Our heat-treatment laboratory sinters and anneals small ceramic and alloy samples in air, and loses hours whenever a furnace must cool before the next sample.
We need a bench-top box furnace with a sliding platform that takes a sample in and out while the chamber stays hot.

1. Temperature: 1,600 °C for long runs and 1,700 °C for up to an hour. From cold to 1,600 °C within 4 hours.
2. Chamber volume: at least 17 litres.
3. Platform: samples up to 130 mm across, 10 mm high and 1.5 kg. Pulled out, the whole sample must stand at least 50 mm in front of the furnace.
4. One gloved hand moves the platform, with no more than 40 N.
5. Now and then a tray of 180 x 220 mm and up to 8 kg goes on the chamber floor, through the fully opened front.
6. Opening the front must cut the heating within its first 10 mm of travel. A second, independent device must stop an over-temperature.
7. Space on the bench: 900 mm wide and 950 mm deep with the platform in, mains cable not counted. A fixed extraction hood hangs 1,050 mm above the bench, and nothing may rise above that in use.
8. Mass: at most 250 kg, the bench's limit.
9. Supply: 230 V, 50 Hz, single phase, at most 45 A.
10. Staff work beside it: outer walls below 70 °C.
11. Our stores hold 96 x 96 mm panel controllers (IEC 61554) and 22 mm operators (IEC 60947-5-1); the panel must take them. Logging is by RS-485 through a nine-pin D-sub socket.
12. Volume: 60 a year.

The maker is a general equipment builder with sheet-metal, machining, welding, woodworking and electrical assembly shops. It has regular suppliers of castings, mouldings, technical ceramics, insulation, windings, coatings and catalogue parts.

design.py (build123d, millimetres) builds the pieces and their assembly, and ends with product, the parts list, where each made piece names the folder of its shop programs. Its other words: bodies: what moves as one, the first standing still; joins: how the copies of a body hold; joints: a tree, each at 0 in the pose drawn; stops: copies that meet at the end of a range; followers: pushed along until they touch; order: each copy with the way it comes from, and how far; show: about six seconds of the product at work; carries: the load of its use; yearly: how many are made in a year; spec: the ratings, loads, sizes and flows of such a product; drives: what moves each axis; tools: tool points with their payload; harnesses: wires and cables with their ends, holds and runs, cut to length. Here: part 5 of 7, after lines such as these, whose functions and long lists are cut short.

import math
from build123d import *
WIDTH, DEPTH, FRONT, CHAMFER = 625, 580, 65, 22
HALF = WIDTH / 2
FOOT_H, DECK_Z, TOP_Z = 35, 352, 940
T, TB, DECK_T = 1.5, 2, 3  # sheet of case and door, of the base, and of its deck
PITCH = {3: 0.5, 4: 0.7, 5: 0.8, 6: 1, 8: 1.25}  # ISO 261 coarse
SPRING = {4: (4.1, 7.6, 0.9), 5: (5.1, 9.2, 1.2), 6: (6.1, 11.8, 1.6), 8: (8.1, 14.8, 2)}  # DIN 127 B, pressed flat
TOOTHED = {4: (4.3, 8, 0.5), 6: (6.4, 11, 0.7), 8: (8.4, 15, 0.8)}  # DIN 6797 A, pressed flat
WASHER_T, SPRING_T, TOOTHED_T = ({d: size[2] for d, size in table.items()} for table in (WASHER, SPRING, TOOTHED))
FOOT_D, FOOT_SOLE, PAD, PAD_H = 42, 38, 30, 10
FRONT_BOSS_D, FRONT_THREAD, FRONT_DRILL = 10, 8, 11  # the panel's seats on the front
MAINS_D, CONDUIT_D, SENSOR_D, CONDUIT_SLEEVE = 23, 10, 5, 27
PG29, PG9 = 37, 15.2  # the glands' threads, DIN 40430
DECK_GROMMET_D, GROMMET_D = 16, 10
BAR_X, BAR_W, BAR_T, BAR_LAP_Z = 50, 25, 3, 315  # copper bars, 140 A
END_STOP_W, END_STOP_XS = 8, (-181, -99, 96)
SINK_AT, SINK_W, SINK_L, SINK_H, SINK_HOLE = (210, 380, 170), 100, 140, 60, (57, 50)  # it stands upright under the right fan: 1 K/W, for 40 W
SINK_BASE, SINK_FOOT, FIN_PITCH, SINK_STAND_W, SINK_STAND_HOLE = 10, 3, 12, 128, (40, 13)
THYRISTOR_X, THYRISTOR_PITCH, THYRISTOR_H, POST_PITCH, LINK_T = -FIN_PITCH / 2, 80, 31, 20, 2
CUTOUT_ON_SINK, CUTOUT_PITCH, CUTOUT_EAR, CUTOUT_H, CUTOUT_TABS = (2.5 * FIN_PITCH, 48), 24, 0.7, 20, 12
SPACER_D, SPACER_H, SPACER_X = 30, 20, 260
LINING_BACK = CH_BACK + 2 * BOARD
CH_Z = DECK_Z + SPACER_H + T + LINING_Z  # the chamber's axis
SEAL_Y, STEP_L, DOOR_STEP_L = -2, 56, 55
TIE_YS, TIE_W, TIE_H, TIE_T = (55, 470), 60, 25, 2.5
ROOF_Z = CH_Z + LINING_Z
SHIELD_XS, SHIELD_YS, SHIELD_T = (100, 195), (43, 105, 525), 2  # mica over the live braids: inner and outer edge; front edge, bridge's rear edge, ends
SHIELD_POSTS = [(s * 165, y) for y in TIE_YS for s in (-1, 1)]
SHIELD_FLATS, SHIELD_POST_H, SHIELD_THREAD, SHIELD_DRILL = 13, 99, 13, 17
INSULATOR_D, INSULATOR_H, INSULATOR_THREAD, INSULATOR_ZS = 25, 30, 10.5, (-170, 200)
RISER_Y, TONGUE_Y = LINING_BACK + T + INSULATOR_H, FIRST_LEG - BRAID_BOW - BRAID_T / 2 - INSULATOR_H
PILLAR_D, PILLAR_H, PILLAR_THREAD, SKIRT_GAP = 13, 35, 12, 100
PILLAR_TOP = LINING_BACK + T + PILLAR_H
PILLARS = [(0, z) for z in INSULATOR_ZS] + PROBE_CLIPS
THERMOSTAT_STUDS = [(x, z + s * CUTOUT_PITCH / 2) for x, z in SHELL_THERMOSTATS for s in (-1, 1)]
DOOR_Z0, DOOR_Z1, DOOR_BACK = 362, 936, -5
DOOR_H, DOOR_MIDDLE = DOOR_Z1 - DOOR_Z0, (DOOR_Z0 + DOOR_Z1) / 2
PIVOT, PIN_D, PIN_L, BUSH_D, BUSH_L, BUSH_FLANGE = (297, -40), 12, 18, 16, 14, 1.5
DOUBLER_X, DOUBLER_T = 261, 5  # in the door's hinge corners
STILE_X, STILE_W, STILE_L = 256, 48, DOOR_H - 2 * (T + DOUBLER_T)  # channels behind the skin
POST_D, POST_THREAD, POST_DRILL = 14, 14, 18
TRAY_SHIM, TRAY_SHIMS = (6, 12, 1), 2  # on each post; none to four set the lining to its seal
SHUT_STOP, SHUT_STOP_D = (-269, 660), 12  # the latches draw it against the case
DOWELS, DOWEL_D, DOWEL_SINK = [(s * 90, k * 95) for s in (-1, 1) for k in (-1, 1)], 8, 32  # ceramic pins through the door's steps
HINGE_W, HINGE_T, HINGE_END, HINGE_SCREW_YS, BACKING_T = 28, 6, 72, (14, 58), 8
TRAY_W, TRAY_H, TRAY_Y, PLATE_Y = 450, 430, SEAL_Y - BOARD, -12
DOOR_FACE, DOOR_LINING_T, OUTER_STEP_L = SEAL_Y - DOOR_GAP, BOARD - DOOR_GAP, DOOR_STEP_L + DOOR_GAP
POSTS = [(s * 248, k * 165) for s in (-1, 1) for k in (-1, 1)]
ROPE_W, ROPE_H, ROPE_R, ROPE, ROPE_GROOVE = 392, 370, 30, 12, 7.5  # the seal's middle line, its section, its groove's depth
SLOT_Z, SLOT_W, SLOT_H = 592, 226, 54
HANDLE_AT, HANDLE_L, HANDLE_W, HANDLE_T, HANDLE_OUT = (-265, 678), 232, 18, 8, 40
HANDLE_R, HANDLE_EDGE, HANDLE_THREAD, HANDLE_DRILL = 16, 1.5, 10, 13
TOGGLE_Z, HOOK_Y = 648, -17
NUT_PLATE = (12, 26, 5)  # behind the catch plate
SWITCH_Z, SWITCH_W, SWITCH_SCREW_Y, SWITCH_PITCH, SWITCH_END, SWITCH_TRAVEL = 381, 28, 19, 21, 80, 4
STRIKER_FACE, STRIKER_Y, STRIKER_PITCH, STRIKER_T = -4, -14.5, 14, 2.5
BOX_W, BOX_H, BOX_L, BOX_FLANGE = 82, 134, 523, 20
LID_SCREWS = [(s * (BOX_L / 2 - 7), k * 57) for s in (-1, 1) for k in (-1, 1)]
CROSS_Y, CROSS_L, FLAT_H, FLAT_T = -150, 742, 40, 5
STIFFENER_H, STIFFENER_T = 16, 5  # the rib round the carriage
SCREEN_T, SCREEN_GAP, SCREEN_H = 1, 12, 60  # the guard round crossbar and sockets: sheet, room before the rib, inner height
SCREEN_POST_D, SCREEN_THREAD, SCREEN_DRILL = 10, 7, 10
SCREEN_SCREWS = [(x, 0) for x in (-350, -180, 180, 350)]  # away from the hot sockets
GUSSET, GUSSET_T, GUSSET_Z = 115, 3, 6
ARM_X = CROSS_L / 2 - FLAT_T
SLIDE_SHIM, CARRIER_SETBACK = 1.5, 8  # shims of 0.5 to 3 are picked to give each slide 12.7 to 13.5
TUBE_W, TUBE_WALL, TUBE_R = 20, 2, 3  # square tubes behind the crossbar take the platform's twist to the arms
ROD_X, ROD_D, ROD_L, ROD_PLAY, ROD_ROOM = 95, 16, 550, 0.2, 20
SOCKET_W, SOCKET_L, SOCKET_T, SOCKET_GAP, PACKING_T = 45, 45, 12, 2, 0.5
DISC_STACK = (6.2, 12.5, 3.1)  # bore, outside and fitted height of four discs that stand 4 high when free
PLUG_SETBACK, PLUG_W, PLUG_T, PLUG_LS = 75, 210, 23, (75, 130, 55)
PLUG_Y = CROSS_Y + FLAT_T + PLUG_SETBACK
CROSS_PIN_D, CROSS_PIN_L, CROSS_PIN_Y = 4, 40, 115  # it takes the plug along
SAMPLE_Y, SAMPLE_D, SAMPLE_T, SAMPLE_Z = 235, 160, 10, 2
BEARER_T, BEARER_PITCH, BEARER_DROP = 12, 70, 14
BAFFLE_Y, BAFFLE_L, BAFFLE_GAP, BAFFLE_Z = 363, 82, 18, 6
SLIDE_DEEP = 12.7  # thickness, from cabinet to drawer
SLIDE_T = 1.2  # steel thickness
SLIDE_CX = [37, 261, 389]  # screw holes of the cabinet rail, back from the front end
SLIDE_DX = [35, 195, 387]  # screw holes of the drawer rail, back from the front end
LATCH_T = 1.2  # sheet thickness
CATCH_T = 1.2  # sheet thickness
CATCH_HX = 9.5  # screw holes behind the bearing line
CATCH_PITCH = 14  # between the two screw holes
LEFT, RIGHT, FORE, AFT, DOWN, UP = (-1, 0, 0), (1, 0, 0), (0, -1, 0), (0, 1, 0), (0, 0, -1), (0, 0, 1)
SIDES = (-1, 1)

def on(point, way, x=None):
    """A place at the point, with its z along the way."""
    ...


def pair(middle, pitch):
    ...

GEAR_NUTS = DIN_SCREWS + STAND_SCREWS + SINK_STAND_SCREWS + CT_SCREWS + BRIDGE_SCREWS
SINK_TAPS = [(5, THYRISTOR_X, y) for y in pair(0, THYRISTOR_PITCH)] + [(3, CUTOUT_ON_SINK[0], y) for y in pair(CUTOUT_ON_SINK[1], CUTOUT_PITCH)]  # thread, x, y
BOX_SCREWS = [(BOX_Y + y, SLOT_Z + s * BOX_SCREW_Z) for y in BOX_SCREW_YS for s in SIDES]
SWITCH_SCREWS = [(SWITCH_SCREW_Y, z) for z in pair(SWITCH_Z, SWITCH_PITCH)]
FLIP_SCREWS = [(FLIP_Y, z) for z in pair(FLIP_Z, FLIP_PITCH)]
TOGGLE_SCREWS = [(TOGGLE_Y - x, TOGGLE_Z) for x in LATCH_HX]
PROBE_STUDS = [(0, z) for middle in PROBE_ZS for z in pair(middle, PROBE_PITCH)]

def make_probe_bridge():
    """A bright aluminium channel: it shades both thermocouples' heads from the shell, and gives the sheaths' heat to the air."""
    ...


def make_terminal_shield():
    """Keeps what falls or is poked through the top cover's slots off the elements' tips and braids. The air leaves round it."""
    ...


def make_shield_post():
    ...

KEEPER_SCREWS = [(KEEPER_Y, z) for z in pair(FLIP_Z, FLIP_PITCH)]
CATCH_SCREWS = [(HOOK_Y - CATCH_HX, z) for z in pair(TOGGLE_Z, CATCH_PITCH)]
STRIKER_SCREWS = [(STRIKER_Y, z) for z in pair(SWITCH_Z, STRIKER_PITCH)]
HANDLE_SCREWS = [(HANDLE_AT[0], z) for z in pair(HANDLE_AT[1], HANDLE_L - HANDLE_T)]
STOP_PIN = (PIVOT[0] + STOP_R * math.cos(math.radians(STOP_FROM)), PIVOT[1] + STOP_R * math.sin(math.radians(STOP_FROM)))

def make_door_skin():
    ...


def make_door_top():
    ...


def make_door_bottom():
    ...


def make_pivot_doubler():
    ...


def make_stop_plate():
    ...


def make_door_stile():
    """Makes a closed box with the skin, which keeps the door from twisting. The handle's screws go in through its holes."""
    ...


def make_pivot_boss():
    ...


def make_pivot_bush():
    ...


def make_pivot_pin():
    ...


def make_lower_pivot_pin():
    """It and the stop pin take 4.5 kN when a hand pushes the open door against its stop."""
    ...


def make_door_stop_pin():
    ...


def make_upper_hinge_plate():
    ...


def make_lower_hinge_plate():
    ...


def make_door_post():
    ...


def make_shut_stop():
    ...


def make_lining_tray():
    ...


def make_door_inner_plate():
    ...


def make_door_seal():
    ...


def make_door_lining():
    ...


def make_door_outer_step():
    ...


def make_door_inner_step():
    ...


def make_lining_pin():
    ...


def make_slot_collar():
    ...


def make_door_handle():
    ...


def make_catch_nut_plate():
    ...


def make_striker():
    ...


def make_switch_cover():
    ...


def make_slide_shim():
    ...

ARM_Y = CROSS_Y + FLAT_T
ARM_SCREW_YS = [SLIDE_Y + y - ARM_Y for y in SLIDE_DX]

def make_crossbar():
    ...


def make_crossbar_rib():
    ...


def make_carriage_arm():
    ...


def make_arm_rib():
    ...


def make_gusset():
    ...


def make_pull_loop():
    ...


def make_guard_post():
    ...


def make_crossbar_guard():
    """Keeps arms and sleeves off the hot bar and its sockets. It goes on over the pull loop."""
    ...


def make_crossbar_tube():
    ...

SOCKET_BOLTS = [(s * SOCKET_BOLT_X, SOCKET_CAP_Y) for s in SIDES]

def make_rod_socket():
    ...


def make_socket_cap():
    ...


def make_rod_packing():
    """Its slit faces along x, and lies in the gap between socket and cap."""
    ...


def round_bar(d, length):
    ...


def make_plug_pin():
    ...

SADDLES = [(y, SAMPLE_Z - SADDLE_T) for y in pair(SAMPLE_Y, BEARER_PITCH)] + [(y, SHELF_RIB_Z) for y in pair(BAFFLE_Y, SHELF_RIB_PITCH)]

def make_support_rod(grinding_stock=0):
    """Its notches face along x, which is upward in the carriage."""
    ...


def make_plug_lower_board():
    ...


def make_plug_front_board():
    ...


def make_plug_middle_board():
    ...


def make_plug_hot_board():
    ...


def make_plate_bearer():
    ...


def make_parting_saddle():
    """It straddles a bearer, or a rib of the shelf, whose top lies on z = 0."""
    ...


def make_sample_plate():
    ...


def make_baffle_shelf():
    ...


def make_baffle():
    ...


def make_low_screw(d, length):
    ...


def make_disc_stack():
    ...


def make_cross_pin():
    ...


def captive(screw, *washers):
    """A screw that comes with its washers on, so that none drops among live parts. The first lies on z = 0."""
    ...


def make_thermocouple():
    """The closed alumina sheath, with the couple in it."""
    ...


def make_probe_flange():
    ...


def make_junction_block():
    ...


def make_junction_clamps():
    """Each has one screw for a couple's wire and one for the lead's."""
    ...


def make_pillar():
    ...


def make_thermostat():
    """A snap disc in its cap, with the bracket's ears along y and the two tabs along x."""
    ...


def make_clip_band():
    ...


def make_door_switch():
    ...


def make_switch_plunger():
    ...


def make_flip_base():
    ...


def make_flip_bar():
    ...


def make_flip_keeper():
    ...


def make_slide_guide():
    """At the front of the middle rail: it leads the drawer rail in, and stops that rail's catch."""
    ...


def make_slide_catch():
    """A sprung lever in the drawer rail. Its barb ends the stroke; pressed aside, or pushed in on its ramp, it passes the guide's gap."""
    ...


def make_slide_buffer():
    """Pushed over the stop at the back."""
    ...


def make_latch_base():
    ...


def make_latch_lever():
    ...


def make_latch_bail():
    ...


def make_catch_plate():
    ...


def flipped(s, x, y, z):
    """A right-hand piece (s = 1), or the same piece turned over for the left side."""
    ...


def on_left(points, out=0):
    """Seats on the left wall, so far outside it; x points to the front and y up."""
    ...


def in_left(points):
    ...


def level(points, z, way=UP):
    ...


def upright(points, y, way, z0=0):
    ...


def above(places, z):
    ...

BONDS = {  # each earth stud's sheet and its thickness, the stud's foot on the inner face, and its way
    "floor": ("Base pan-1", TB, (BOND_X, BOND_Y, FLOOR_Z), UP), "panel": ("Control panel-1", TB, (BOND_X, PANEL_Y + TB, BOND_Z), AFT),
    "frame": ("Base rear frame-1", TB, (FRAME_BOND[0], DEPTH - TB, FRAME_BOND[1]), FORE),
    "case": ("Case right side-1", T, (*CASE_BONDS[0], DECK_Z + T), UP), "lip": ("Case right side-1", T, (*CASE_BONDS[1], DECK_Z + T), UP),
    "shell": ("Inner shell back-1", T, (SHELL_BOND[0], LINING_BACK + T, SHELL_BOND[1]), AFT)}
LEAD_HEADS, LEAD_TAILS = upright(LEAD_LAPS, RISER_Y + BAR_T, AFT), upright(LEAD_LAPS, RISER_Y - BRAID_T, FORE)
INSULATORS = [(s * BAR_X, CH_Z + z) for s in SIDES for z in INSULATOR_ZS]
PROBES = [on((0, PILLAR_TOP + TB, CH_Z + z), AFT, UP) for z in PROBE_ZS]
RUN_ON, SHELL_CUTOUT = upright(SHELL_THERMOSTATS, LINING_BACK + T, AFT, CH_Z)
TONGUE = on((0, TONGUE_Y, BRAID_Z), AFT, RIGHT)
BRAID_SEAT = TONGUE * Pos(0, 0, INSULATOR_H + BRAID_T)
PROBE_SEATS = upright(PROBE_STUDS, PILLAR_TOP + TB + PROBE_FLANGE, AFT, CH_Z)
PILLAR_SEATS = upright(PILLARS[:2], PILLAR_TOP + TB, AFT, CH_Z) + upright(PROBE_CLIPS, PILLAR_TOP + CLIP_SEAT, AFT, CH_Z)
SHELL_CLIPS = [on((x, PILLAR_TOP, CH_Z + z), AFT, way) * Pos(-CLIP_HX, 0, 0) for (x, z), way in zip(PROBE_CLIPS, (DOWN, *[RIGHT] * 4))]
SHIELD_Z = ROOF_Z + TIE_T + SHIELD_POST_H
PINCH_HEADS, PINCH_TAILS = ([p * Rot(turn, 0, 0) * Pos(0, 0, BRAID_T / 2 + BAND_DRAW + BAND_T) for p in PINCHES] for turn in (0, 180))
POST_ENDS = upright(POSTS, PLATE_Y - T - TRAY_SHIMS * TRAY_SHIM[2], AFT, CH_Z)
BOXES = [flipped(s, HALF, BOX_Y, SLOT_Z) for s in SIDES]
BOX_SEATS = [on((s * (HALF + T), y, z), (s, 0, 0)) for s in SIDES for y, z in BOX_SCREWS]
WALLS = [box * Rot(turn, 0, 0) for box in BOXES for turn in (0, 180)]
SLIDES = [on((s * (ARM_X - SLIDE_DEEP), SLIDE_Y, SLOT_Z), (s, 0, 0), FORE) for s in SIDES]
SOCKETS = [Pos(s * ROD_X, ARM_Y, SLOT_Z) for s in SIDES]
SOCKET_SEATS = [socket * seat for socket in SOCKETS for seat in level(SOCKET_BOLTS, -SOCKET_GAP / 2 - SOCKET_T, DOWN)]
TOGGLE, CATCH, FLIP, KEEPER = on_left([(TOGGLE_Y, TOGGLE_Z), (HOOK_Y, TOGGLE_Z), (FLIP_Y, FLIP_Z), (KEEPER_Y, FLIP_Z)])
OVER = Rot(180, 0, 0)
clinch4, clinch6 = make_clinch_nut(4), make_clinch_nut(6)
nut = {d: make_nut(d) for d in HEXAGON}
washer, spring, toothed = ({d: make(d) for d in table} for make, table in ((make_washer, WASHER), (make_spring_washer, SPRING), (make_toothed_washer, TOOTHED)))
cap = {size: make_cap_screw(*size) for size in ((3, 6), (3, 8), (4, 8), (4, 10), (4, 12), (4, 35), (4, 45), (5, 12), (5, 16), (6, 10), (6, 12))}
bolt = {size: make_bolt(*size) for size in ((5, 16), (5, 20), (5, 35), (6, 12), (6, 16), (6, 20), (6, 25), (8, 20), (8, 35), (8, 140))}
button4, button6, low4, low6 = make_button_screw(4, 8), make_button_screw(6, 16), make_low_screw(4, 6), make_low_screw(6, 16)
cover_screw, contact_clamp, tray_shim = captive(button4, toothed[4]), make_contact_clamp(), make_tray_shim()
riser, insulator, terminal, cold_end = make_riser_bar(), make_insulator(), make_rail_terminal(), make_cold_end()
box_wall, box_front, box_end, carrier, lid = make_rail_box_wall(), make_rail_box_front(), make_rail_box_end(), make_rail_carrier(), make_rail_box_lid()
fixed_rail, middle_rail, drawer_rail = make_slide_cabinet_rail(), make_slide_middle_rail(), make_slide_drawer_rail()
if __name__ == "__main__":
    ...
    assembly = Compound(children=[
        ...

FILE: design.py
        *[p * spring[5] for p in PINCH_TAILS],  # Pinch lock washer
        *[p * nut[5] for p in above(PINCH_TAILS, SPRING_T[5])],  # Pinch nut
        BRAID_SEAT * washer[6],  # Braid washer-1
        BRAID_SEAT * Pos(0, 0, WASHER_T[6]) * spring[6],  # Braid lock washer-1
        BRAID_SEAT * Pos(0, 0, WASHER_T[6] + SPRING_T[6]) * bolt[6, 16],  # Braid bolt-1
        *[p * washer[6] for p in LEAD_HEADS + LEAD_TAILS],  # Lead washer
        *[p * bolt[6, 20] for p in above(LEAD_HEADS, WASHER_T[6])],  # Lead bolt
        *[p * spring[6] for p in above(LEAD_TAILS, WASHER_T[6])],  # Lead lock washer
        *[p * nut[6] for p in above(LEAD_TAILS, WASHER_T[6] + SPRING_T[6])],  # Lead nut
        *[p * round_bar(4, 12) for p in level(SHIELD_POSTS, ROOF_Z)],  # Shield stud
        *[p * make_shield_post() for p in level(SHIELD_POSTS, ROOF_Z + TIE_T)],  # Shield post
        Pos(0, 0, SHIELD_Z) * make_terminal_shield(),  # Terminal shield-1
        *[p * captive(cap[4, 10], washer[4], spring[4]) for p in level(SHIELD_POSTS, SHIELD_Z + SHIELD_T)],  # Shield screw
        *[p * round_bar(6, 10) for p in upright(INSULATORS, LINING_BACK, AFT) + above([TONGUE], -TB)],  # Insulator stud
        *[p * insulator for p in upright(INSULATORS, LINING_BACK + T, AFT) + [TONGUE]],  # Insulator
        *[p * spring[6] for p in upright(INSULATORS, RISER_Y + BAR_T, AFT)],  # Riser lock washer
        *[p * bolt[6, 12] for p in upright(INSULATORS, RISER_Y + BAR_T + SPRING_T[6], AFT)],  # Riser bolt
        *[p * round_bar(4, 12) for p in upright(PILLARS, LINING_BACK, AFT, CH_Z)],  # Pillar stud
        *[p * make_pillar() for p in upright(PILLARS, LINING_BACK + T, AFT, CH_Z)],  # Pillar
        Pos(0, PILLAR_TOP, CH_Z) * make_probe_bridge(),  # Probe bridge-1
        *[p * captive(cap[4, 12], washer[4], spring[4]) for p in PILLAR_SEATS],  # Pillar screw
        *[p * make_thermocouple() for p in PROBES],  # Thermocouple
        *[p * make_probe_flange() for p in PROBES],  # Probe flange
        *[p * make_junction_block() for p in PROBES],  # Junction block
        *[p * make_junction_clamps() for p in PROBES],  # Junction terminals
        *[p * round_bar(4, 12) for p in upright(PROBE_STUDS, PILLAR_TOP, AFT, CH_Z)],  # Probe stud
        *[p * spring[4] for p in PROBE_SEATS],  # Probe lock washer
        *[p * nut[4] for p in above(PROBE_SEATS, SPRING_T[4])],  # Probe nut
        *[p * make_clip_band() for p in SHELL_CLIPS],  # Probe clip
        RUN_ON * make_thermostat(),  # Fan thermostat-1
        SHELL_CUTOUT * make_thermostat(),  # Shell thermostat-1
        *[p * round_bar(3, 8) for p in upright(THERMOSTAT_STUDS, LINING_BACK, AFT, CH_Z)],  # Thermostat stud
        *[p * nut[3] for p in upright(THERMOSTAT_STUDS, LINING_BACK + T + CUTOUT_EAR, AFT, CH_Z)],  # Thermostat nut

        Pos(*PIVOT, DECK_Z) * make_lower_hinge_plate(),  # Lower hinge plate-1
        Pos(*PIVOT, TOP_Z) * make_upper_hinge_plate(),  # Upper hinge plate-1
        *[Pos(PIVOT[0], y, TOP_Z + HINGE_T) * low6 for y in HINGE_SCREW_YS],  # Hinge screw
        on((*PIVOT, TOP_Z), DOWN) * make_pivot_pin(),  # Pivot pin-1
        Pos(*PIVOT, DECK_Z + HINGE_T) * make_lower_pivot_pin(),  # Lower pivot pin-1
        Pos(*STOP_PIN, DECK_Z + HINGE_T) * make_door_stop_pin(),  # Door stop pin-1
        Pos(*PIVOT, DECK_Z + HINGE_T) * washer[PIN_D],  # Thrust washer-1
        Pos(0, 0, DOOR_Z0) * make_door_skin(),  # Door skin-1
        Pos(0, 0, DOOR_Z0) * make_door_bottom(),  # Door bottom-1
        Pos(0, 0, DOOR_Z1 - T) * make_door_top(),  # Door top-1
        Pos(0, 0, DOOR_Z0 + T) * make_stop_plate(),  # Stop plate-1
        Pos(0, 0, DOOR_Z1 - T - DOUBLER_T) * make_pivot_doubler(),  # Pivot doubler-1
        *[Pos(s * STILE_X, T - FRONT, DOOR_MIDDLE) * make_door_stile() for s in SIDES],  # Door stile
        *[on((*PIVOT, z), way) * make_pivot_boss() for z, way in ((DOOR_Z0 + T + DOUBLER_T, UP), (DOOR_Z1 - T - DOUBLER_T, DOWN))],  # Pivot boss
        *[on((*PIVOT, z), way) * make_pivot_bush() for z, way in ((DOOR_Z0, DOWN), (DOOR_Z1, UP))],  # Pivot bush
        *[p * make_door_post() for p in POST_ENDS],  # Door post
        *[p * tray_shim for k in range(TRAY_SHIMS) for p in above(POST_ENDS, k * TRAY_SHIM[2])],  # Tray shim
        upright([SHUT_STOP], 0, FORE)[0] * make_shut_stop(),  # Shut stop-1
        *[p * clinch4 for p in in_left(KEEPER_SCREWS + STRIKER_SCREWS)],  # Door nut
        Pos(0, TRAY_Y, CH_Z) * make_lining_tray(),  # Lining tray-1
        Pos(0, TRAY_Y, CH_Z) * make_door_lining(),  # Door lining-1
        Pos(0, DOOR_FACE - ROPE_GROOVE, CH_Z) * make_door_seal(),  # Door seal-1
        Pos(0, PLATE_Y, CH_Z) * make_door_inner_plate(),  # Door inner plate-1
        *[p * button6 for p in upright(POSTS, PLATE_Y + T, AFT, CH_Z)],  # Tray screw
        Pos(0, DOOR_FACE, CH_Z) * make_door_outer_step(),  # Door outer step-1
        Pos(0, SEAL_Y + DOOR_STEP_L, CH_Z) * make_door_inner_step(),  # Door inner step-1
        *[p * make_lining_pin() for p in upright(DOWELS, DOOR_FACE - DOWEL_SINK + 2, AFT, CH_Z)],  # Lining pin
        Pos(0, TRAY_Y, SLOT_Z) * make_slot_collar(),  # Slot collar-1
        Pos(HANDLE_AT[0], -FRONT, HANDLE_AT[1]) * make_door_handle(),  # Door handle-1
        *[p * captive(cap[4, 12], washer[4], spring[4]) for p in upright(HANDLE_SCREWS, T - FRONT, AFT)],  # Handle screw
        TOGGLE * make_latch_base(),  # Toggle latch base-1
        TOGGLE * make_latch_lever(),  # Toggle latch lever-1
        TOGGLE * make_latch_bail(),  # Toggle latch bail-1
        *[p * button4 for p in on_left(TOGGLE_SCREWS, LATCH_T)],  # Toggle screw
        CATCH * make_catch_plate(),  # Catch plate-1
        on((T - HALF, HOOK_Y - CATCH_HX, TOGGLE_Z), RIGHT, AFT) * make_catch_nut_plate(),  # Catch nut plate-1
        *[p * make_low_screw(4, 8) for p in on_left(CATCH_SCREWS, CATCH_T)],  # Catch screw
        FLIP * make_flip_base(),  # Flip latch base-1
        FLIP * make_flip_bar(),  # Flip latch bar-1
        *[p * button4 for p in on_left(FLIP_SCREWS, 2)],  # Flip screw
        KEEPER * make_flip_keeper(),  # Keeper-1
        *[p * button4 for p in on_left(KEEPER_SCREWS, 2)],  # Keeper screw
        Pos(-HALF, STRIKER_FACE, SWITCH_Z) * make_striker(),  # Striker-1
        *[p * captive(cap[4, 8], washer[4], spring[4]) for p in on_left(STRIKER_SCREWS, STRIKER_T)],  # Striker screw
        Pos(-HALF, 0, SWITCH_Z) * make_door_switch(),  # Door switch-1
        Pos(-HALF - SWITCH_W / 2, STRIKER_FACE, SWITCH_Z) * make_switch_plunger(),  # Switch plunger-1
        Pos(-HALF, 0, SWITCH_Z) * make_switch_cover(),  # Switch cover-1
        *[p * toothed[4] for p in on_left(SWITCH_SCREWS, SWITCH_W + T)],  # Cover toothed washer
        *[p * cap[4, 35] for p in on_left(SWITCH_SCREWS, SWITCH_W + T + TOOTHED_T[4])],  # Switch screw

        *[p * box_wall for p in WALLS],  # Rail box wall
        *[p * Pos(0, -BOX_L / 2, 0) * box_front for p in BOXES],  # Rail box front
        *[p * Pos(0, BOX_L / 2 - T, 0) * box_end for p in BOXES],  # Rail box end
        *[p * carrier for p in BOXES],  # Rail carrier
        *[p * Pos(BOX_W, 0, 0) * lid for p in BOXES],  # Rail box lid
        *[on((s * (HALF - T), y, z), (-s, 0, 0)) * clinch6 for s in SIDES for y, z in BOX_SCREWS],  # Box nut
        *[p * captive(cap[6, 10], toothed[6]) for p in BOX_SEATS],  # Box screw
        *[p * on((BOX_W - T, y, z), LEFT) * clinch4 for p in WALLS for y, z in LID_SCREWS if z > 0],  # Lid nut
        *[p * on((BOX_W + T, y, z), RIGHT) * cap[4, 8] for p in BOXES for y, z in LID_SCREWS],  # Lid screw
        *[p * make_slide_shim() for p in SLIDES],  # Slide shim
        *[p * fixed_rail for p in SLIDES],  # Slide fixed rail
        *[p * middle_rail for p in SLIDES],  # Slide middle rail
        *[p * drawer_rail for p in SLIDES],  # Slide drawer rail
        *[p * make_slide_guide() for p in SLIDES],  # Slide guide
        *[p * make_slide_catch() for p in SLIDES],  # Slide catch
        *[p * make_slide_buffer() for p in SLIDES],  # Slide buffer
        *[p * Pos(-x, 0, -SLIDE_SHIM - TB) * OVER * clinch4 for p in SLIDES for x in SLIDE_CX],  # Carrier nut
        *[p * Pos(-x, 0, SLIDE_T) * make_low_screw(4, 8) for p in SLIDES for x in SLIDE_CX],  # Carrier screw
        *[p * Pos(-x, 0, SLIDE_DEEP - SLIDE_T) * OVER * low4 for p in SLIDES for x in SLIDE_DX],  # Arm screw

        Pos(0, CROSS_Y, SLOT_Z) * make_crossbar(),  # Crossbar-1
        Pos(0, CROSS_Y, SLOT_Z) * make_crossbar_rib(),  # Crossbar rib-1
        Pos(0, CROSS_Y - STIFFENER_T, SLOT_Z) * make_pull_loop(),  # Pull loop-1
        *[p * make_guard_post() for p in upright(SCREEN_SCREWS, CROSS_Y - STIFFENER_T - SCREEN_GAP, FORE, SLOT_Z)],  # Guard post
        Pos(0, CROSS_Y - STIFFENER_T, SLOT_Z) * make_crossbar_guard(),  # Crossbar guard-1
        *[p * captive(cap[4, 8], washer[4], spring[4]) for p in upright(SCREEN_SCREWS, CROSS_Y - STIFFENER_T - SCREEN_GAP - SCREEN_T, FORE, SLOT_Z)],  # Guard screw
        *[flipped(s, ARM_X, ARM_Y, SLOT_Z) * make_carriage_arm() for s in SIDES],  # Carriage arm
        *[flipped(s, CROSS_L / 2, CROSS_Y, SLOT_Z) * make_arm_rib() for s in SIDES],  # Arm rib
        *[flipped(s, ARM_X, ARM_Y, SLOT_Z + GUSSET_Z) * make_gusset() for s in SIDES],  # Gusset
        *[flipped(s, ROD_X + SOCKET_W / 2, ARM_Y + TUBE_W / 2, SLOT_Z + GUSSET_Z - (GUSSET_T + TUBE_W) / 2) * make_crossbar_tube() for s in SIDES],  # Crossbar tube
        *[p * make_rod_socket() for p in SOCKETS],  # Rod socket
        *[p * on((0, 0, 0), AFT, RIGHT) * make_rod_packing() for p in SOCKETS],  # Rod packing
        *[p * on((0, 0, 0), AFT, UP) * make_support_rod() for p in SOCKETS],  # Support rod
        *[p * make_socket_cap() for p in SOCKETS],  # Socket cap
        *[p * make_disc_stack() for p in SOCKET_SEATS],  # Disc spring stack
        *[p * bolt[6, 25] for p in above(SOCKET_SEATS, DISC_STACK[2])],  # Socket bolt
        on((0, ARM_Y, SLOT_Z), AFT, RIGHT) * make_plug_pin(),  # Plug pin-1
        on((-CROSS_PIN_L / 2, ARM_Y + CROSS_PIN_Y, SLOT_Z), RIGHT) * make_cross_pin(),  # Cross pin-1
        flipped(-1, 0, PLUG_Y, SLOT_Z) * make_plug_lower_board(),  # Plug lower board-1
        Pos(0, PLUG_Y, SLOT_Z) * make_plug_front_board(),  # Plug front board-1
        Pos(0, PLUG_Y + PLUG_LS[0], SLOT_Z) * make_plug_middle_board(),  # Plug middle board-1
        Pos(0, PLUG_Y + sum(PLUG_LS[:2]), SLOT_Z) * make_plug_hot_board(),  # Plug hot board-1
        *[Pos(0, y, SLOT_Z) * make_plate_bearer() for y in pair(SAMPLE_Y, BEARER_PITCH)],  # Plate bearer
        Pos(0, SAMPLE_Y, SLOT_Z + SAMPLE_Z) * make_sample_plate(),  # Sample plate-1
        Pos(0, BAFFLE_Y, SLOT_Z) * make_baffle_shelf(),  # Baffle shelf-1
        *[Pos(0, y, SLOT_Z + z) * make_parting_saddle() for y, z in SADDLES],  # Parting saddle
        *[Pos(0, BAFFLE_Y, SLOT_Z) * Rot(0, 0, turn) * make_baffle() for turn in (180, 0)],  # Baffle
    ])


# ======== The product
BEIGE, BLUE, DARK = "#c9b8a0 paint", "#4f8ac6 paint", "#414d66 paint"
DC01, S235, GALVANISED, STAINLESS, FIBRE = "steel DC01", "mild steel S235", "galvanised steel DX51D", "stainless steel 304", "ceramic fibre board"
A2, BRASS = ({"material": metal, "finish": metal} for metal in ("stainless steel", "brass"))


def thread(d, start, end, male=False, pitch=None):
    return {"male": male, "d": d, "pitch": pitch or PITCH[d], "from": start, "to": end}


def axial(d, z0, z1, male=False, pitch=None):
    return [thread(d, (0, 0, z0), (0, 0, z1), male, pitch)]


def made(material, finish, *names, **more):
    return {name: {"folder": name.lower().replace(" ", "_"), "material": material, "finish": finish, **more} for name in names}


def standard(size, *names, **more):
    return {name: {"bought": size, "finish": "zinc steel", **more} for name in names}


def unit(sold_as, *parts):
    """Each part: name, material, finish, grams, and its threads if it has any."""
    return {name: {"bought": sold_as, **dict(zip(("material", "finish", "grams", "threads"), rest))} for name, *rest in parts}


def steel_ring(bore, outside, t, metal="zinc steel"):
    """Material, finish and grams of a washer."""
    return metal, metal, round((outside ** 2 - bore ** 2) * t / 180, 2)


def lock_washers(d, *uses, metal="zinc steel"):
    return unit("spring lock washer M{}, DIN 127 B, {} x {} x {}, {}".format(d, *SPRING[d], metal), *[(f"{use} lock washer", *steel_ring(*SPRING[d], metal)) for use in uses])


def toothed_washers(d, *uses):
    return unit("toothed lock washer M{}, DIN 6797 A, {} x {} x {}".format(d, *TOOTHED[d]), *[(f"{use} toothed washer", *steel_ring(*TOOTHED[d])) for use in uses])

def screws_with(washers, head, d, length, grams, *names):
    under_head = {"toothed washer": TOOTHED_T[d], "plain and spring washers": WASHER_T[d] + SPRING_T[d]}[washers]
    return unit(f"{head} screw M{d} x {length} with captive {washers}, DIN 6900",
                *[(name, "zinc steel", "zinc steel", grams, axial(d, 0, under_head - length, True)) for name in names])


def each(name, last=1, first=1):
    return [f"{name}-{k}" for k in range(first, last + 1)]


def share(name, count, k):
    """The k-th lot of so many copies, from 1."""
    return each(name, count * k, count * (k - 1) + 1)


def ones(*names):
    return [f"{name}-1" for name in names]


def joined(copies, to, how):
    return [[copy, to, how] for copy in copies]


def put(copies, way=None, travel=40):
    copies = [copies] if isinstance(copies, str) else copies
    return {"put": copies, "from": way, "travel": travel} if way else {"put": copies}


def stack(way, *lots, travel=40):
    """Puts one lot after another, all from the same side."""
    return [put(lot, way, travel) for lot in lots]


def bond_nuts(k):
    return stack(list(BONDS.values())[k - 1][3], f"Bond toothed washer-{k}", f"Bond nut-{2 * k - 1}", f"Bond lock washer-{k}", f"Bond nut-{2 * k}")


def stud_steps(board, k):
    return [put(board), put(share("Terminal bolt", 2, k), DOWN), *stack(UP, share("Terminal lock washer", 2, k), share("Terminal nut", 2, k))]


def lead(copies, *moves):
    """Puts the copies by several moves (way, length), listed from their place outward."""
    return {**put(copies), "path": [tuple(length * v for v in way) for way, length in moves]}


def group(name, steps, way=None, travel=40):
    return [{"group": name, "steps": steps}, put("@" + name, way, travel)]


HANDS = ((1, LEFT, RIGHT, "left"), (2, RIGHT, LEFT, "right"))  # copy, outward, inward

pieces = {
    **made(DC01, BEIGE, "Base pan", "Base front", "Recess frame", "Base rear frame", "Base rear cover", "Bed channel", "Floor stiffener", "Loom channel", "Foot channel",
           "Deck channel", "Case left side", "Case right side", "Wall stiffener", "Case front", "Case rear rail", "Top cover", "Case rear cover", "Switch cover"),
    **made(DC01, BLUE, "Door skin", "Door top", "Door bottom", "Door stile", "Striker", "Rail box wall", "Rail box front", "Rail box end", "Rail carrier", "Rail box lid"),
    **made(DC01, DARK, "Control panel"),
    **made(S235, BEIGE, "Foot pad", threads=axial(8, 0, PAD_H)),
    **made(S235, BEIGE, "Hinge backing", threads=[thread(6, (0, y, 0), (0, y, -BACKING_T)) for y in HINGE_SCREW_YS]),
    **made(S235, BEIGE, "Front boss", threads=axial(4, 0, -FRONT_THREAD)),
    **made(S235, BEIGE, "Deck", "Cover rib"),
    **made("structural steel S355", BEIGE, "Lower hinge plate", "Lower pivot pin", "Door stop pin"),
    **made(S235, BLUE, "Pivot boss", "Pivot doubler", "Stop plate", "Shut stop"),
    **made(S235, BLUE, "Door post", threads=axial(6, 0, -POST_THREAD)),
    **made(S235, "zinc steel", "Core clamp", "Breaker stand", "Sink stand", "Loom mast"),
    **made(S235, "zinc steel", "Catch nut plate", threads=[thread(4, (0, y, 0), (0, y, NUT_PLATE[2])) for y in pair(0, CATCH_PITCH)]),
    **made(S235, "zinc steel", "Shell spacer", threads=axial(8, 0, SPACER_H)),
    **made(S235, "zinc steel", "Shield post", threads=axial(4, 0, SHIELD_THREAD) + axial(4, SHIELD_POST_H, SHIELD_POST_H - SHIELD_THREAD)),
    **made(DC01, "zinc steel", "Inner shell", "Inner shell back", "Panel bracket"),
    **made(GALVANISED, "zinc steel", "Gear plate", "Loom bridge", "Roof tie", "Roof beam", "Slide shim"),
    **made(STAINLESS, "stainless steel", "Upper hinge plate", "Pivot pin", "Lining tray", "Door inner plate", "Crossbar", "Crossbar rib",
           "Crossbar tube", "Arm rib", "Pull loop", "Gusset", "Rod socket", "Plug pin", "Holder plate", "Crossbar guard"),
    **made(STAINLESS, "stainless steel", "Guard post", threads=axial(4, 0, -SCREEN_THREAD)),
    **made(STAINLESS, "stainless steel", "Carriage arm", threads=[thread(4, (0, y, 0), (FLAT_T, y, 0)) for y in ARM_SCREW_YS]),
    **made(STAINLESS, "stainless steel", "Socket cap", threads=[thread(6, (x, y, SOCKET_GAP / 2), (x, y, SOCKET_GAP / 2 + SOCKET_T)) for x, y in SOCKET_BOLTS]),
    **made("aluminium 1050-H14", "aluminium", "Probe bridge"),
    **made("bronze CuSn12", "bronze", "Pivot bush"),
    **made("aluminium 6063-T6", "#dcdcdc paint", "Door handle", threads=[thread(4, (0, 0, z), (0, -HANDLE_THREAD, z)) for z in pair(0, HANDLE_L - HANDLE_T)]),
    **made("aluminium 6063-T6", "black anodised aluminium", "Heat sink", threads=[thread(d, (x, y, SINK_H), (x, y, SINK_H - SINK_BASE)) for d, x, y in SINK_TAPS]),
    **made(FIBRE, "white", "Hearth board", "Wall board", "Rear board", "Roof board", "Throat frame", "Element plug", "Door inner step", "Door outer step",
           "Plug lower board", "Plug middle board", "Plug hot board", "Baffle", "Sample plate", grade="1800 C, polycrystalline alumina"),
    **made(FIBRE, "white", "Floor backing", "Wall backing", "Rear backing", "Roof backing", "Mouth frame", "Plug cap", "Door lining", "Slot collar", "Plug front board",
           grade="1600 C, mullite"),
    **made(FIBRE, "white", "Outer backing", grade="1260 C, aluminosilicate"),
    **made(FIBRE, "white", "Parting saddle", grade="2000 C, dense zirconia fibre"),
    **made("ceramic SiC", "dark grey", "Support rod", "Plate bearer", "Baffle shelf", grade="1750 C in air, pressureless sintered, dense"),
    **made("ceramic Al2O3", "white", "Hearth plate", "Lining pin", "Roof hanger"),
    **made("ceramic steatite", "white", "Element holder"),
    **made("mica sheet", "#b5ab98 plastic", "Terminal shield"),
    **made("mica sheet", "#57504a plastic", "Rod packing", grade="750 C, pliable phlogopite"),
    **made("electrical steel M400-50A", "dark grey", "Core", "Core yoke"),
    **made("insulation winding", "#c9a35c plastic", "Coil former", "Coil barrier"),
    **made("copper winding", "copper", "Primary winding", "Secondary winding"),
    **made("copper ETP", "copper", "Riser bar", "Front tail", "Rear tail", "Secondary link", "Thyristor link"),
    **made("G10 laminate", "#b8b060 plastic", "Terminal board", "Primary board", "Cleat board", "Bushing plate", "Core sleeve"),
    **made("FR4", "green", "Trigger board"),
    **standard("CLINCH M4", "Hatch nut", "Bracket nut", "Gear plate nut", "Stand nut", "Top nut", "Rear nut", "Case nut",
               "Tie nut", "Door nut", "Lid nut", "Carrier nut", "Clip nut", "Bushing nut", "Duct nut", "Fan nut", "Sink nut", "Supply rail nut"),
    **standard("CLINCH M6", "Bed nut", "Deck nut", "Box nut"),
    **standard("STUD M4x12", "Probe stud", "Pillar stud", "Beam stud", "Mast stud", "Shield stud"), **standard("STUD M4x15", "Bond stud"),
    **standard("STUD M3x8", "Thermostat stud"), **standard("STUD M6x10", "Insulator stud"), **standard("STUD M6x20", "Earth stud"),
    **standard("STANDOFF M3x10", "Standoff"),
    **standard("ISO4032 M3", "Jack nut", "Thermostat nut"), **standard("ISO4032 M4", "Probe nut", "Bond nut", "Beam nut", "Mast nut"), **standard("ISO4032 M5", "Board nut"),
    **standard("ISO4032 M6", "Earth nut", "Lead nut"), **standard("ISO4032 M8", "Core nut", "Lap nut"),
    **standard("ISO4017 M8x35", "Terminal bolt", **BRASS), **standard("ISO4032 M8", "Terminal nut", **BRASS), **standard("ISO7089 M8", "Terminal washer", **BRASS),
    **standard("ISO7089 M5", "Board washer"), **standard("ISO7089 M6", "Lead washer", "Braid washer"), **standard("ISO7089 M8", "Core washer", "Lap washer"),
    **lock_washers(4, "Bond", "Beam", "Mast", "Probe"), **lock_washers(5, "Board", "Thyristor"), **lock_washers(6, "Earth", "Lead", "Riser", "Braid"),
    **lock_washers(8, "Core", "Terminal", "Lap"), **lock_washers(5, "Holder", "Pinch", metal="stainless steel"),
    **toothed_washers(4, "Bond", "Cover"), **toothed_washers(6, "Earth", "Case", "Bed"), **toothed_washers(8, "Shell"),
    **standard("ISO7380 M4x8", "Side screw", "Device rail screw", "Breaker rail screw", "Tie screw", "Toggle screw", "Flip screw", "Keeper screw",
               "Clip screw", "Duct screw", "Bridge screw", "Supply rail screw"),
    **standard("ISO4762 M3x8", "Thermostat screw"), **standard("ISO7380 M4x10", "Panel screw"), **standard("ISO7380 M6x16", "Tray screw"),
    **standard("ISO4762 M3x6", "Trigger screw"), **standard("ISO4762 M4x8", "Lid screw"),
    **standard("ISO4762 M4x10", "Device screw", "Stand screw", "Bushing screw"), **standard("ISO4762 M4x35", "Switch screw"),
    **standard("ISO4762 M5x12", "Post screw"), **standard("ISO4762 M5x16", "Thyristor screw"), **standard("ISO4762 M6x12", "Deck screw", "Gear plate screw"),
    **standard("ISO4017 M5x16", "Pinch bolt", **A2), **standard("ISO4017 M5x35", "Holder bolt", **A2), **standard("ISO4032 M5", "Holder nut", "Pinch nut", **A2),
    **standard("ISO4017 M6x16", "Braid bolt"), **standard("ISO7089 M8", "Hanger washer", **A2), **standard("ISO4017 M5x20", "Board bolt"),
    **standard("ISO4017 M6x12", "Transformer bolt", "Riser bolt"), **standard("ISO4017 M6x20", "Lead bolt"),
    **standard("ISO4017 M6x25", "Socket bolt", **A2), **standard("ISO2338 4x40", "Cross pin", **A2),
    **unit("stack of four disc springs DIN 2093 A, 12.5 x 6.2 x 0.7, stainless 1.4568 for 350 C, 630 N",
           ("Disc spring stack", "stainless spring steel", "stainless steel", 2)),
    **standard("ISO4017 M8x20", "Shell bolt", "Lap bolt"), **standard("ISO4017 M8x140", "Core bolt"), **standard("ISO7089 M12", "Thrust washer"),
    **screws_with("toothed washer", "button head socket", 4, 8, 1.4, "Hatch screw", "Rear screw"), **screws_with("toothed washer", "socket cap", 4, 8, 1.7, "Top screw"),
    **screws_with("toothed washer", "socket cap", 4, 45, 5.2, "Fan screw"), **screws_with("toothed washer", "socket cap", 6, 10, 5.1, "Box screw"),
    **screws_with("plain and spring washers", "socket cap", 4, 8, 2, "Striker screw", "Guard screw"),
    **screws_with("plain and spring washers", "socket cap", 4, 10, 2.2, "Shield screw", "Supply cover screw"),
    **screws_with("plain and spring washers", "socket cap", 4, 12, 2.3, "Handle screw", "Pillar screw"),
    **unit("wafer head socket screw M4 x 6, with locking patch", ("Arm screw", "stainless steel", "stainless steel", 1.1, axial(4, 0, -6, True))),
    **unit("wafer head socket screw M4 x 8, with locking patch", *[(name, "stainless steel", "stainless steel", 1.3, axial(4, 0, -8, True)) for name in ("Carrier screw", "Catch screw")]),
    **unit("shim ring {} x {} x {}, steel, DIN 988".format(*TRAY_SHIM), ("Tray shim", *steel_ring(*TRAY_SHIM, "steel"))),
    **unit("low head socket screw DIN 7984 M6 x 16, with locking patch", ("Hinge screw", "stainless steel", "stainless steel", 5, axial(6, 0, -16, True))),
    "Hanger clip": {"bought": "R-clip 1.6 mm, for 6 to 8 mm pin, DIN11024, stainless A2", "material": "stainless spring steel", "finish": "stainless steel", "grams": 1.3, "flexible": True},
    "Contact clamp": {"bought": "spring clip for a MoSi2 terminal 12 with its braid, 16 wide, M5, stainless", "material": "stainless spring steel", "finish": "stainless steel",
                      "grams": 7, "flexible": True},
    **unit("ceramic fibre rope, soft knitted, 12 x 12, 1260 C, 1470 long", ("Door seal", "ceramic fibre rope", "white", 105)),
    **unit("slotted wiring duct 25 x 40, 240 long", ("Wiring duct", "pvc", "grey plastic", 42)), **unit("lid for wiring duct 25, 240 long", ("Duct lid", "pvc", "grey plastic", 17)),
    **unit("rubber foot with stud 42 x 35, M8 x 16, 80 kg", ("Foot", "rubber", "black rubber", 65, axial(8, FOOT_H, FOOT_H + 16, True))),
    **unit("mains axial fan 120 x 120 x 38, ribbed frame, with shaded-pole motor, 230 V 20 W, 160 m3/h", ("Fan frame", "die-cast aluminium", "black paint", 341),
           ("Fan rotor", "steel hub with pa6 blades", "dark grey plastic", 209)),
    **unit("wire finger guard 120, holes at 105", ("Fan guard", "zinc steel", "chrome", 32)),
    **unit("cable gland PG29, cable 18 to 25 mm, nylon", ("Mains gland", "pa6", "light grey plastic", 45, axial(PG29, 0, -10, True, 1.59)),
           ("Mains gland nut", "pa6", "light grey plastic", 7, axial(PG29, 0, 7, False, 1.59))),
    **unit("conduit gland PG9 for conduit 10, nylon", ("Conduit gland", "pa6", "black plastic", 5, axial(PG9, 0, -10, True, 1.41)),
           ("Conduit gland nut", "pa6", "black plastic", 1, axial(PG9, 0, 5, False, 1.41))),
    **{name: {"bought": f"rubber grommet for a {hole} mm hole, {hole} x {bore}, {panel} mm panel", "material": "silicone rubber",
        "finish": "light grey rubber", "grams": 0.7, "flexible": True}
       for name, hole, bore, panel in (("Side grommet", GROMMET_D, SENSOR_D, TB), ("Rear grommet", GROMMET_D, SENSOR_D, T), ("Limit grommet", GROMMET_D, SENSOR_D, DECK_T),
                                       ("Deck grommet", DECK_GROMMET_D, 12, DECK_T))},
    "Lead clip": {"bought": "nylon P-clip 5 mm, 10 wide, M4, black", "material": "pa6", "finish": "black plastic", "grams": 0.6, "flexible": True},
    **unit("stainless P-clip 5 mm with a glass-cloth liner, 10 wide, M4", ("Probe clip", "stainless steel", "stainless steel", 3)),
    **unit("programmable PID temperature controller 96 x 96, 230 V 5 W, type B input, 4-20 mA output, alarm relay, RS-485",
           ("Controller", "abs", "light grey plastic", 290), ("Controller window", "acrylic", "#2f5f96 plastic", 2), ("Controller digits", "acrylic", "red, lit", 0.8),
           ("Controller terminals", "zinc steel", "zinc steel", 11), ("Controller clamp", "abs", "grey plastic", 12)),
    **unit("D-sub 9 panel socket, solder cups", ("Serial socket", "zinc steel", "nickel", 7)),
    **unit("D-sub jack screw M3 x 7", ("Jack screw", "brass", "nickel", 1, axial(3, 0, -7, True))),
    **unit("pilot light AD16-22, red LED lamp 230 V 1 W, for a 22 mm hole", ("Lamp body", "pa6", "black plastic", 11.3, axial(22, 0, -27.3, True, 1.5)),
           ("Lamp lens", "pc", "red plastic", 3.6), ("Lamp nut", "pa6", "black plastic", 2, axial(22, -2, -7, False, 1.5)), ("Lamp terminals", "zinc steel", "zinc steel", 2.4)),
    **{name: entry for key, contact, colour in (("Start", "NO", "green"), ("Stop", "NC", "red")) for name, entry in unit(
        f"industrial push button 22 mm, momentary, flush, 1 {contact}, lit 230 V",
        (f"{key} barrel", "pa66", "dark grey plastic", 12, axial(22, -1, -14, True, 1.5)), (f"{key} button", "pc", f"{colour} plastic", 2.5),
        (f"{key} nut", "pa66", "grey plastic", 3, axial(22, -2, -7, False, 1.5)), (f"{key} contacts", "pa66", "grey plastic", 30)).items()},
    **unit("panel selector switch 22 mm, 2 positions, maintained, 2 NO", ("Selector barrel", "pa6", "dark grey plastic", 12, axial(22, -2, -16, True, 1.5)),
           ("Selector knob", "pa6", "black plastic", 7), ("Selector nut", "pa6", "grey plastic", 2.5, axial(22, -2, -7, False, 1.5))),
    **unit("contact block 2 NO with clamp collar for a 22 mm switch", ("Selector contacts", "pa6", "grey plastic", 31)),
    **unit("DIN rail 35 x 7.5, 320 long", ("Device rail", "zinc steel", "zinc steel", 110)),
    **unit("DIN rail 35 x 7.5, 70 long", ("Breaker rail", "zinc steel", "zinc steel", 24)),
    **unit("DIN rail 35 x 7.5, 50 long", ("Supply rail", "zinc steel", "zinc steel", 17)),
    **unit("cover for rail terminals, bent from clear polycarbonate 2 mm, 80 high", ("Supply cover", "pc", "#dfe8ea plastic", 25)),
    **unit("self-adhesive warning sign 40 x 40: live with the breaker off", ("Supply sign", "pvc", "#f2c200 plastic", 0.6)),
    **unit("rail terminal 16 mm2 76 A", ("Supply terminal", "PA6-GF30 V0", "light grey plastic", 30)),
    **unit("rail earth terminal 16 mm2, its foot clamps the rail", ("Supply earth terminal", "PA6-GF30 V0", "#8fbf2f plastic", 46)),
    **unit("rail terminal 2.5 mm2 24 A", ("Rail terminal", "PA6-GF30 V0", "light grey plastic", 7.3)),
    **unit("rail earth terminal 2.5 mm2, its foot clamps the rail", ("Earth terminal", "PA6-GF30 V0", "#8fbf2f plastic", 10)),
    **unit("plug-in bridge, 3 ways of 5.2 mm, 24 A", ("Terminal bridge", "brass", "red plastic", 2)),
    **unit("end clamp for a 35 mm rail, 8 wide", *[(name, "PA6-GF30 V0", "grey plastic", 9) for name in ("Rail end stop", "Supply end stop")]),
    **unit("snap-disc thermostat KSD301 with bracket, opens at 85 C, 10 A 250 V", ("Sink thermostat", "phenolic", "black plastic", 6.1)),
    **unit("ceramic snap-disc thermostat KSD301 with bracket, closes at 60 C, 10 A 250 V", ("Fan thermostat", "steatite ceramic", "white", 7.5)),
    **unit("ceramic snap-disc thermostat KSD301 with bracket, opens at 160 C, 10 A 250 V", ("Shell thermostat", "steatite ceramic", "white", 7.5)),
    **unit("rail fuse holder 10 x 38, 2-pole, clamps to 16 mm2, with fuses 2 A 500 V", ("Control fuse", "PA6-GF30 V0", "light grey plastic", 120)),
    **unit("rail fuse holder 22 x 58 with semiconductor fuse 63 A 500 V", ("Fast fuse", "PA6-GF30 V0", "light grey plastic", 210)),
    **unit("rail over-temperature limiter, 230 V 3 W, type B input, relay 3 A", ("Temperature limiter", "PA6-GF30 V0", "grey plastic", 230)),
    **unit("contactor 3-pole 65 A with double box clamps, 1 NO + 1 NC auxiliary, coil 230 V AC", ("Contactor", "PA6-GF30 V0", "light grey plastic", 860)),
    **unit("circuit breaker 2-pole D50 230 V with 30 mA leakage trip", ("Breaker", "PA6-GF30 V0", "light grey plastic", 230), ("Breaker toggle", "PA6-GF30 V0", "black plastic", 7)),
    **unit("dual thyristor module 110 A 1200 V, 20 x 92", ("Thyristor module", "pbt", "black plastic", 110,
           [thread(5, (0, k * POST_PITCH, THYRISTOR_H), (0, k * POST_PITCH, THYRISTOR_H - 11)) for k in (-1, 0, 1)])),
    **unit("current transformer 50 A / 50 mA, window 14", ("Current transformer", "pbt", "black plastic", 60)),
    **unit("steatite standoff insulator 25 x 30 with brass inserts M6",
           ("Insulator", "steatite ceramic", "white", 42, axial(6, INSULATOR_H, INSULATOR_H - INSULATOR_THREAD) + axial(6, 0, INSULATOR_THREAD))),
    **unit("steatite standoff insulator 13 x 35 with brass inserts M4",
           ("Pillar", "steatite ceramic", "white", 13, axial(4, PILLAR_H, PILLAR_H - PILLAR_THREAD) + axial(4, 0, PILLAR_THREAD))),
    **unit("tubular cable lug 50 mm2, M8, tinned", ("Stud lug", "copper", "nickel", 38)),
    **unit("tubular cable lug 50 mm2, M8, angled 90, tinned", ("Riser lug", "copper", "nickel", 46)),
    **unit("MoSi2 heating element 6/12, U 36 x 440, 8 V 1125 W", ("Heating element", "molybdenum disilicide ceramic", "dark grey", 79),
           ("Cold end", "molybdenum disilicide ceramic", "grey", 131), ("Contact tip", "aluminium", "aluminium", 0.9)),
    **unit("aluminium braid strap 200 A, two clamp eyes 12, 110 long", ("Link braid", "aluminium", "aluminium", 22)),
    **unit("aluminium braid strap 200 A, two clamp eyes 12 and a middle hole M6, 330 long", ("Cross braid", "aluminium", "aluminium", 55)),
    **unit("aluminium braid strap 200 A, clamp eye 12 and lug M6, 240 long", ("Lead braid", "aluminium", "aluminium", 40)),
    **unit("thermocouple type B, alumina sheath 8 x 200, flange and junction block, 1800 C", ("Thermocouple", "alumina ceramic", "white", 28),
           ("Probe flange", "stainless steel", "stainless steel", 21), ("Junction block", "steatite ceramic", "white", 12), ("Junction terminals", "brass", "nickel", 11)),
    **unit("plunger limit switch 28 x 28, 1 NO + 1 NC, 5 A 250 V", ("Door switch", "pbt", "#2a3560 plastic", 70), ("Switch plunger", "stainless steel", "stainless steel", 5)),
    **unit("toggle latch 66 x 30, strip bail, zinc steel, 750 N", ("Toggle latch base", "zinc steel", "zinc steel", 11), ("Toggle latch lever", "zinc steel", "zinc steel", 14),
           ("Toggle latch bail", "zinc steel", "zinc steel", 10)),
    **unit("catch plate for toggle latch 66, 25 wide, zinc steel, 1000 N", ("Catch plate", "zinc steel", "zinc steel", 4.6)),
    **unit("flip latch 66 x 52, stainless", ("Flip latch base", "stainless steel", "stainless steel", 17), ("Flip latch bar", "stainless steel", "stainless steel", 24)),
    **unit("keeper for flip latch 66, stainless", ("Keeper", "stainless steel", "stainless steel", 18)),
    **unit("ball-bearing drawer slide 45 x 450 with guide, buffer and release catch, full extension, 45 kg",
           ("Slide fixed rail", "zinc steel", "zinc steel", 241), ("Slide middle rail", "zinc steel", "zinc steel", 229),
           ("Slide drawer rail", "zinc steel", "zinc steel", 183), ("Slide guide", "pom", "black plastic", 2.3),
           ("Slide catch", "pom", "black plastic", 2.2), ("Slide buffer", "rubber", "black rubber", 1)),
}

RIBS = each("Bed channel", 2) + each("Floor stiffener", 2)
PLUG_BOARDS = ones("Plug front board", "Plug middle board", "Plug hot board")
RAIL_DEVICES = [*each("Rail terminal", 11), "Earth terminal-1", *each("Rail terminal", 13, 12), *ones("Control fuse", "Temperature limiter", "Contactor", "Fast fuse")]
END_STOPS = each("Rail end stop", len(END_STOP_XS))
SUPPLY_TERMINALS = [*each("Supply terminal", 2), "Supply earth terminal-1"]
SHELL_STUDS = each("Insulator stud", 4) + each("Pillar stud", len(PILLARS)) + each("Thermostat stud", 4)
EYE_BRAIDS = [strap for strap in each("Link braid", 6) + ["Cross braid-1"] for _ in SIDES] + each("Lead braid", 2)
bodies = {
    "frame": ["Base pan-1"],
    "door": [*ones("Door skin", "Door top", "Door bottom", "Stop plate", "Pivot doubler", "Lining tray", "Door lining", "Door inner plate", "Door outer step", "Door inner step",
                   "Door seal", "Slot collar", "Door handle", "Catch plate", "Catch nut plate", "Keeper", "Striker", "Shut stop"),
             *[copy for name in ("Door stile", "Pivot boss", "Pivot bush", "Handle screw", "Catch screw", "Keeper screw", "Striker screw") for copy in each(name, 2)],
             *each("Door post", 4), *each("Tray shim", 4 * TRAY_SHIMS), *each("Tray screw", 4), *each("Lining pin", 4), *each("Door nut", 4)],
    "left middle rail": ["Slide middle rail-1", "Slide guide-1"], "right middle rail": ["Slide middle rail-2", "Slide guide-2"],
    "carriage": [*ones("Crossbar", "Crossbar rib", "Crossbar guard", "Pull loop", "Plug pin", "Cross pin", "Plug lower board", "Sample plate", "Baffle shelf"), *PLUG_BOARDS, *each("Arm screw", 6),
                 *[copy for name in ("Carriage arm", "Arm rib", "Gusset", "Crossbar tube", "Rod socket", "Rod packing", "Socket cap", "Support rod", "Plate bearer", "Baffle",
                                     "Slide drawer rail") for copy in each(name, 2)],
                 *each("Socket bolt", 4), *each("Disc spring stack", 4), *each("Parting saddle", 4), *each("Guard post", 4), *each("Guard screw", 4)],
    "left catch lever": ["Slide catch-1"], "right catch lever": ["Slide catch-2"],
    "toggle lever": ["Toggle latch lever-1"], "toggle bail": ["Toggle latch bail-1"], "flip bar": ["Flip latch bar-1"], "plunger": ["Switch plunger-1"],
    "left rotor": ["Fan rotor-1"], "right rotor": ["Fan rotor-2"],
    "start button": ["Start button-1"], "stop button": ["Stop button-1"], "selector knob": ["Selector knob-1"], "breaker toggle": ["Breaker toggle-1"],
}

joins = [
    # Sheet is TIG welded and ground flush; laps are spot welded, and the hinge's pins plug welded.
    *joined(ones("Base rear frame", "Loom channel", "Foot channel") + RIBS + each("Foot pad", 4), "Base pan-1", "weld"),
    *joined(["Recess frame-1", *each("Front boss", 4)], "Base front-1", "weld"),
    *joined(["Lower hinge plate-1", *each("Deck channel", 3)], "Deck-1", "weld"), ["Hinge backing-1", "Case right side-1", "weld"],
    *[[copy, f"Case {hand} side-1", "weld"] for k, *_, hand in HANDS for copy in ones("Case front", "Case rear rail") + share("Wall stiffener", 2, k)],
    *joined(each("Cover rib", 2), "Top cover-1", "weld"),
    *joined(["Inner shell back-1", *each("Shell spacer", 4)], "Inner shell-1", "weld"),
    *joined(ones("Door top", "Door bottom", "Stop plate", "Pivot doubler") + each("Door stile", 2), "Door skin-1", "weld"),
    *[[post, f"Door stile-{k}", "weld"] for k in (1, 2) for post in share("Door post", 2, k)],
    *joined(ones("Lower pivot pin", "Door stop pin"), "Lower hinge plate-1", "weld"), ["Pivot pin-1", "Upper hinge plate-1", "weld"],
    *joined(["Pivot boss-1", "Door bottom-1", "Door stile-2"], "Stop plate-1", "weld"), *joined(["Pivot boss-2", "Door top-1", "Door stile-2"], "Pivot doubler-1", "weld"),
    *[[f"{name}-{k}", wall, "weld"] for k in (1, 2) for wall in share("Rail box wall", 2, k) for name in ("Rail box front", "Rail box end", "Rail carrier")],
    *joined(ones("Crossbar rib", "Plug pin") + each("Carriage arm", 2) + each("Gusset", 2) + each("Rod socket", 2), "Crossbar-1", "weld"),
    *joined(["Pull loop-1", *each("Arm rib", 2), *each("Guard post", 4)], "Crossbar rib-1", "weld"), *[[f"{name}-{k}", f"Carriage arm-{k}", "weld"] for name in ("Gusset", "Arm rib") for k in (1, 2)],
    *[[f"Crossbar tube-{k}", copy, "weld"] for k in (1, 2) for copy in ("Crossbar-1", f"Rod socket-{k}", f"Carriage arm-{k}")],
    *joined(["Earth stud-1", *each("Deck nut", 6)], "Base pan-1", "press"), *joined(["Clip nut-1", *each("Hatch nut", 6)], "Base rear frame-1", "press"),
    *[[f"Bond stud-{k}", sheet, "press"] for k, (sheet, *_) in enumerate(BONDS.values(), 1)], *joined(each("Bushing nut", 2) + each("Fan nut", 8), "Deck-1", "press"),
    *[[copy, rib, "press"] for k, rib in enumerate(RIBS, 1) for copy in share("Bed nut", 2, k)],
    *joined(each("Stand nut", 2) + each("Supply rail nut", 4), "Breaker stand-1", "press"), *joined(each("Sink nut", 4), "Sink stand-1", "press"),
    *joined(each("Gear plate nut", len(GEAR_NUTS)) + each("Standoff", 4) + each("Mast stud", 2), "Gear plate-1", "press"),
    *joined(each("Case nut", 6), "Case left side-1", "press"), *joined(each("Door nut", 4), "Door skin-1", "press"),
    *joined(SHELL_STUDS, "Inner shell back-1", "press"), ["Insulator stud-5", "Roof beam-1", "press"], *joined(each("Probe stud", 4), "Probe bridge-1", "press"),
    *[[copy, f"Case {hand} side-1", "press"] for k, *_, hand in HANDS for name, count in (("Top nut", 2), ("Rear nut", 3), ("Box nut", 6)) for copy in share(name, count, k)],
    *[[copy, f"{host}-{k}", "press"] for name, count, host, hosts in (("Bracket nut", 2, "Panel bracket", 2), ("Tie nut", 2, "Roof tie", 2),
                                                                      ("Beam stud", 2, "Roof tie", 2), ("Shield stud", 2, "Roof tie", 2), ("Duct nut", 2, "Bed channel", 2),
                                                                      ("Lid nut", 2, "Rail box wall", 4), ("Carrier nut", 3, "Rail carrier", 2))
      for k in range(1, hosts + 1) for copy in share(name, count, k)],
    # The bushes are pressed in, and their flanges lie between door and hinge plates.
    *[[f"Pivot bush-{k}", seat, "press"] for k, plate in enumerate(ones("Stop plate", "Pivot doubler"), 1) for seat in (plate, f"Pivot boss-{k}")],
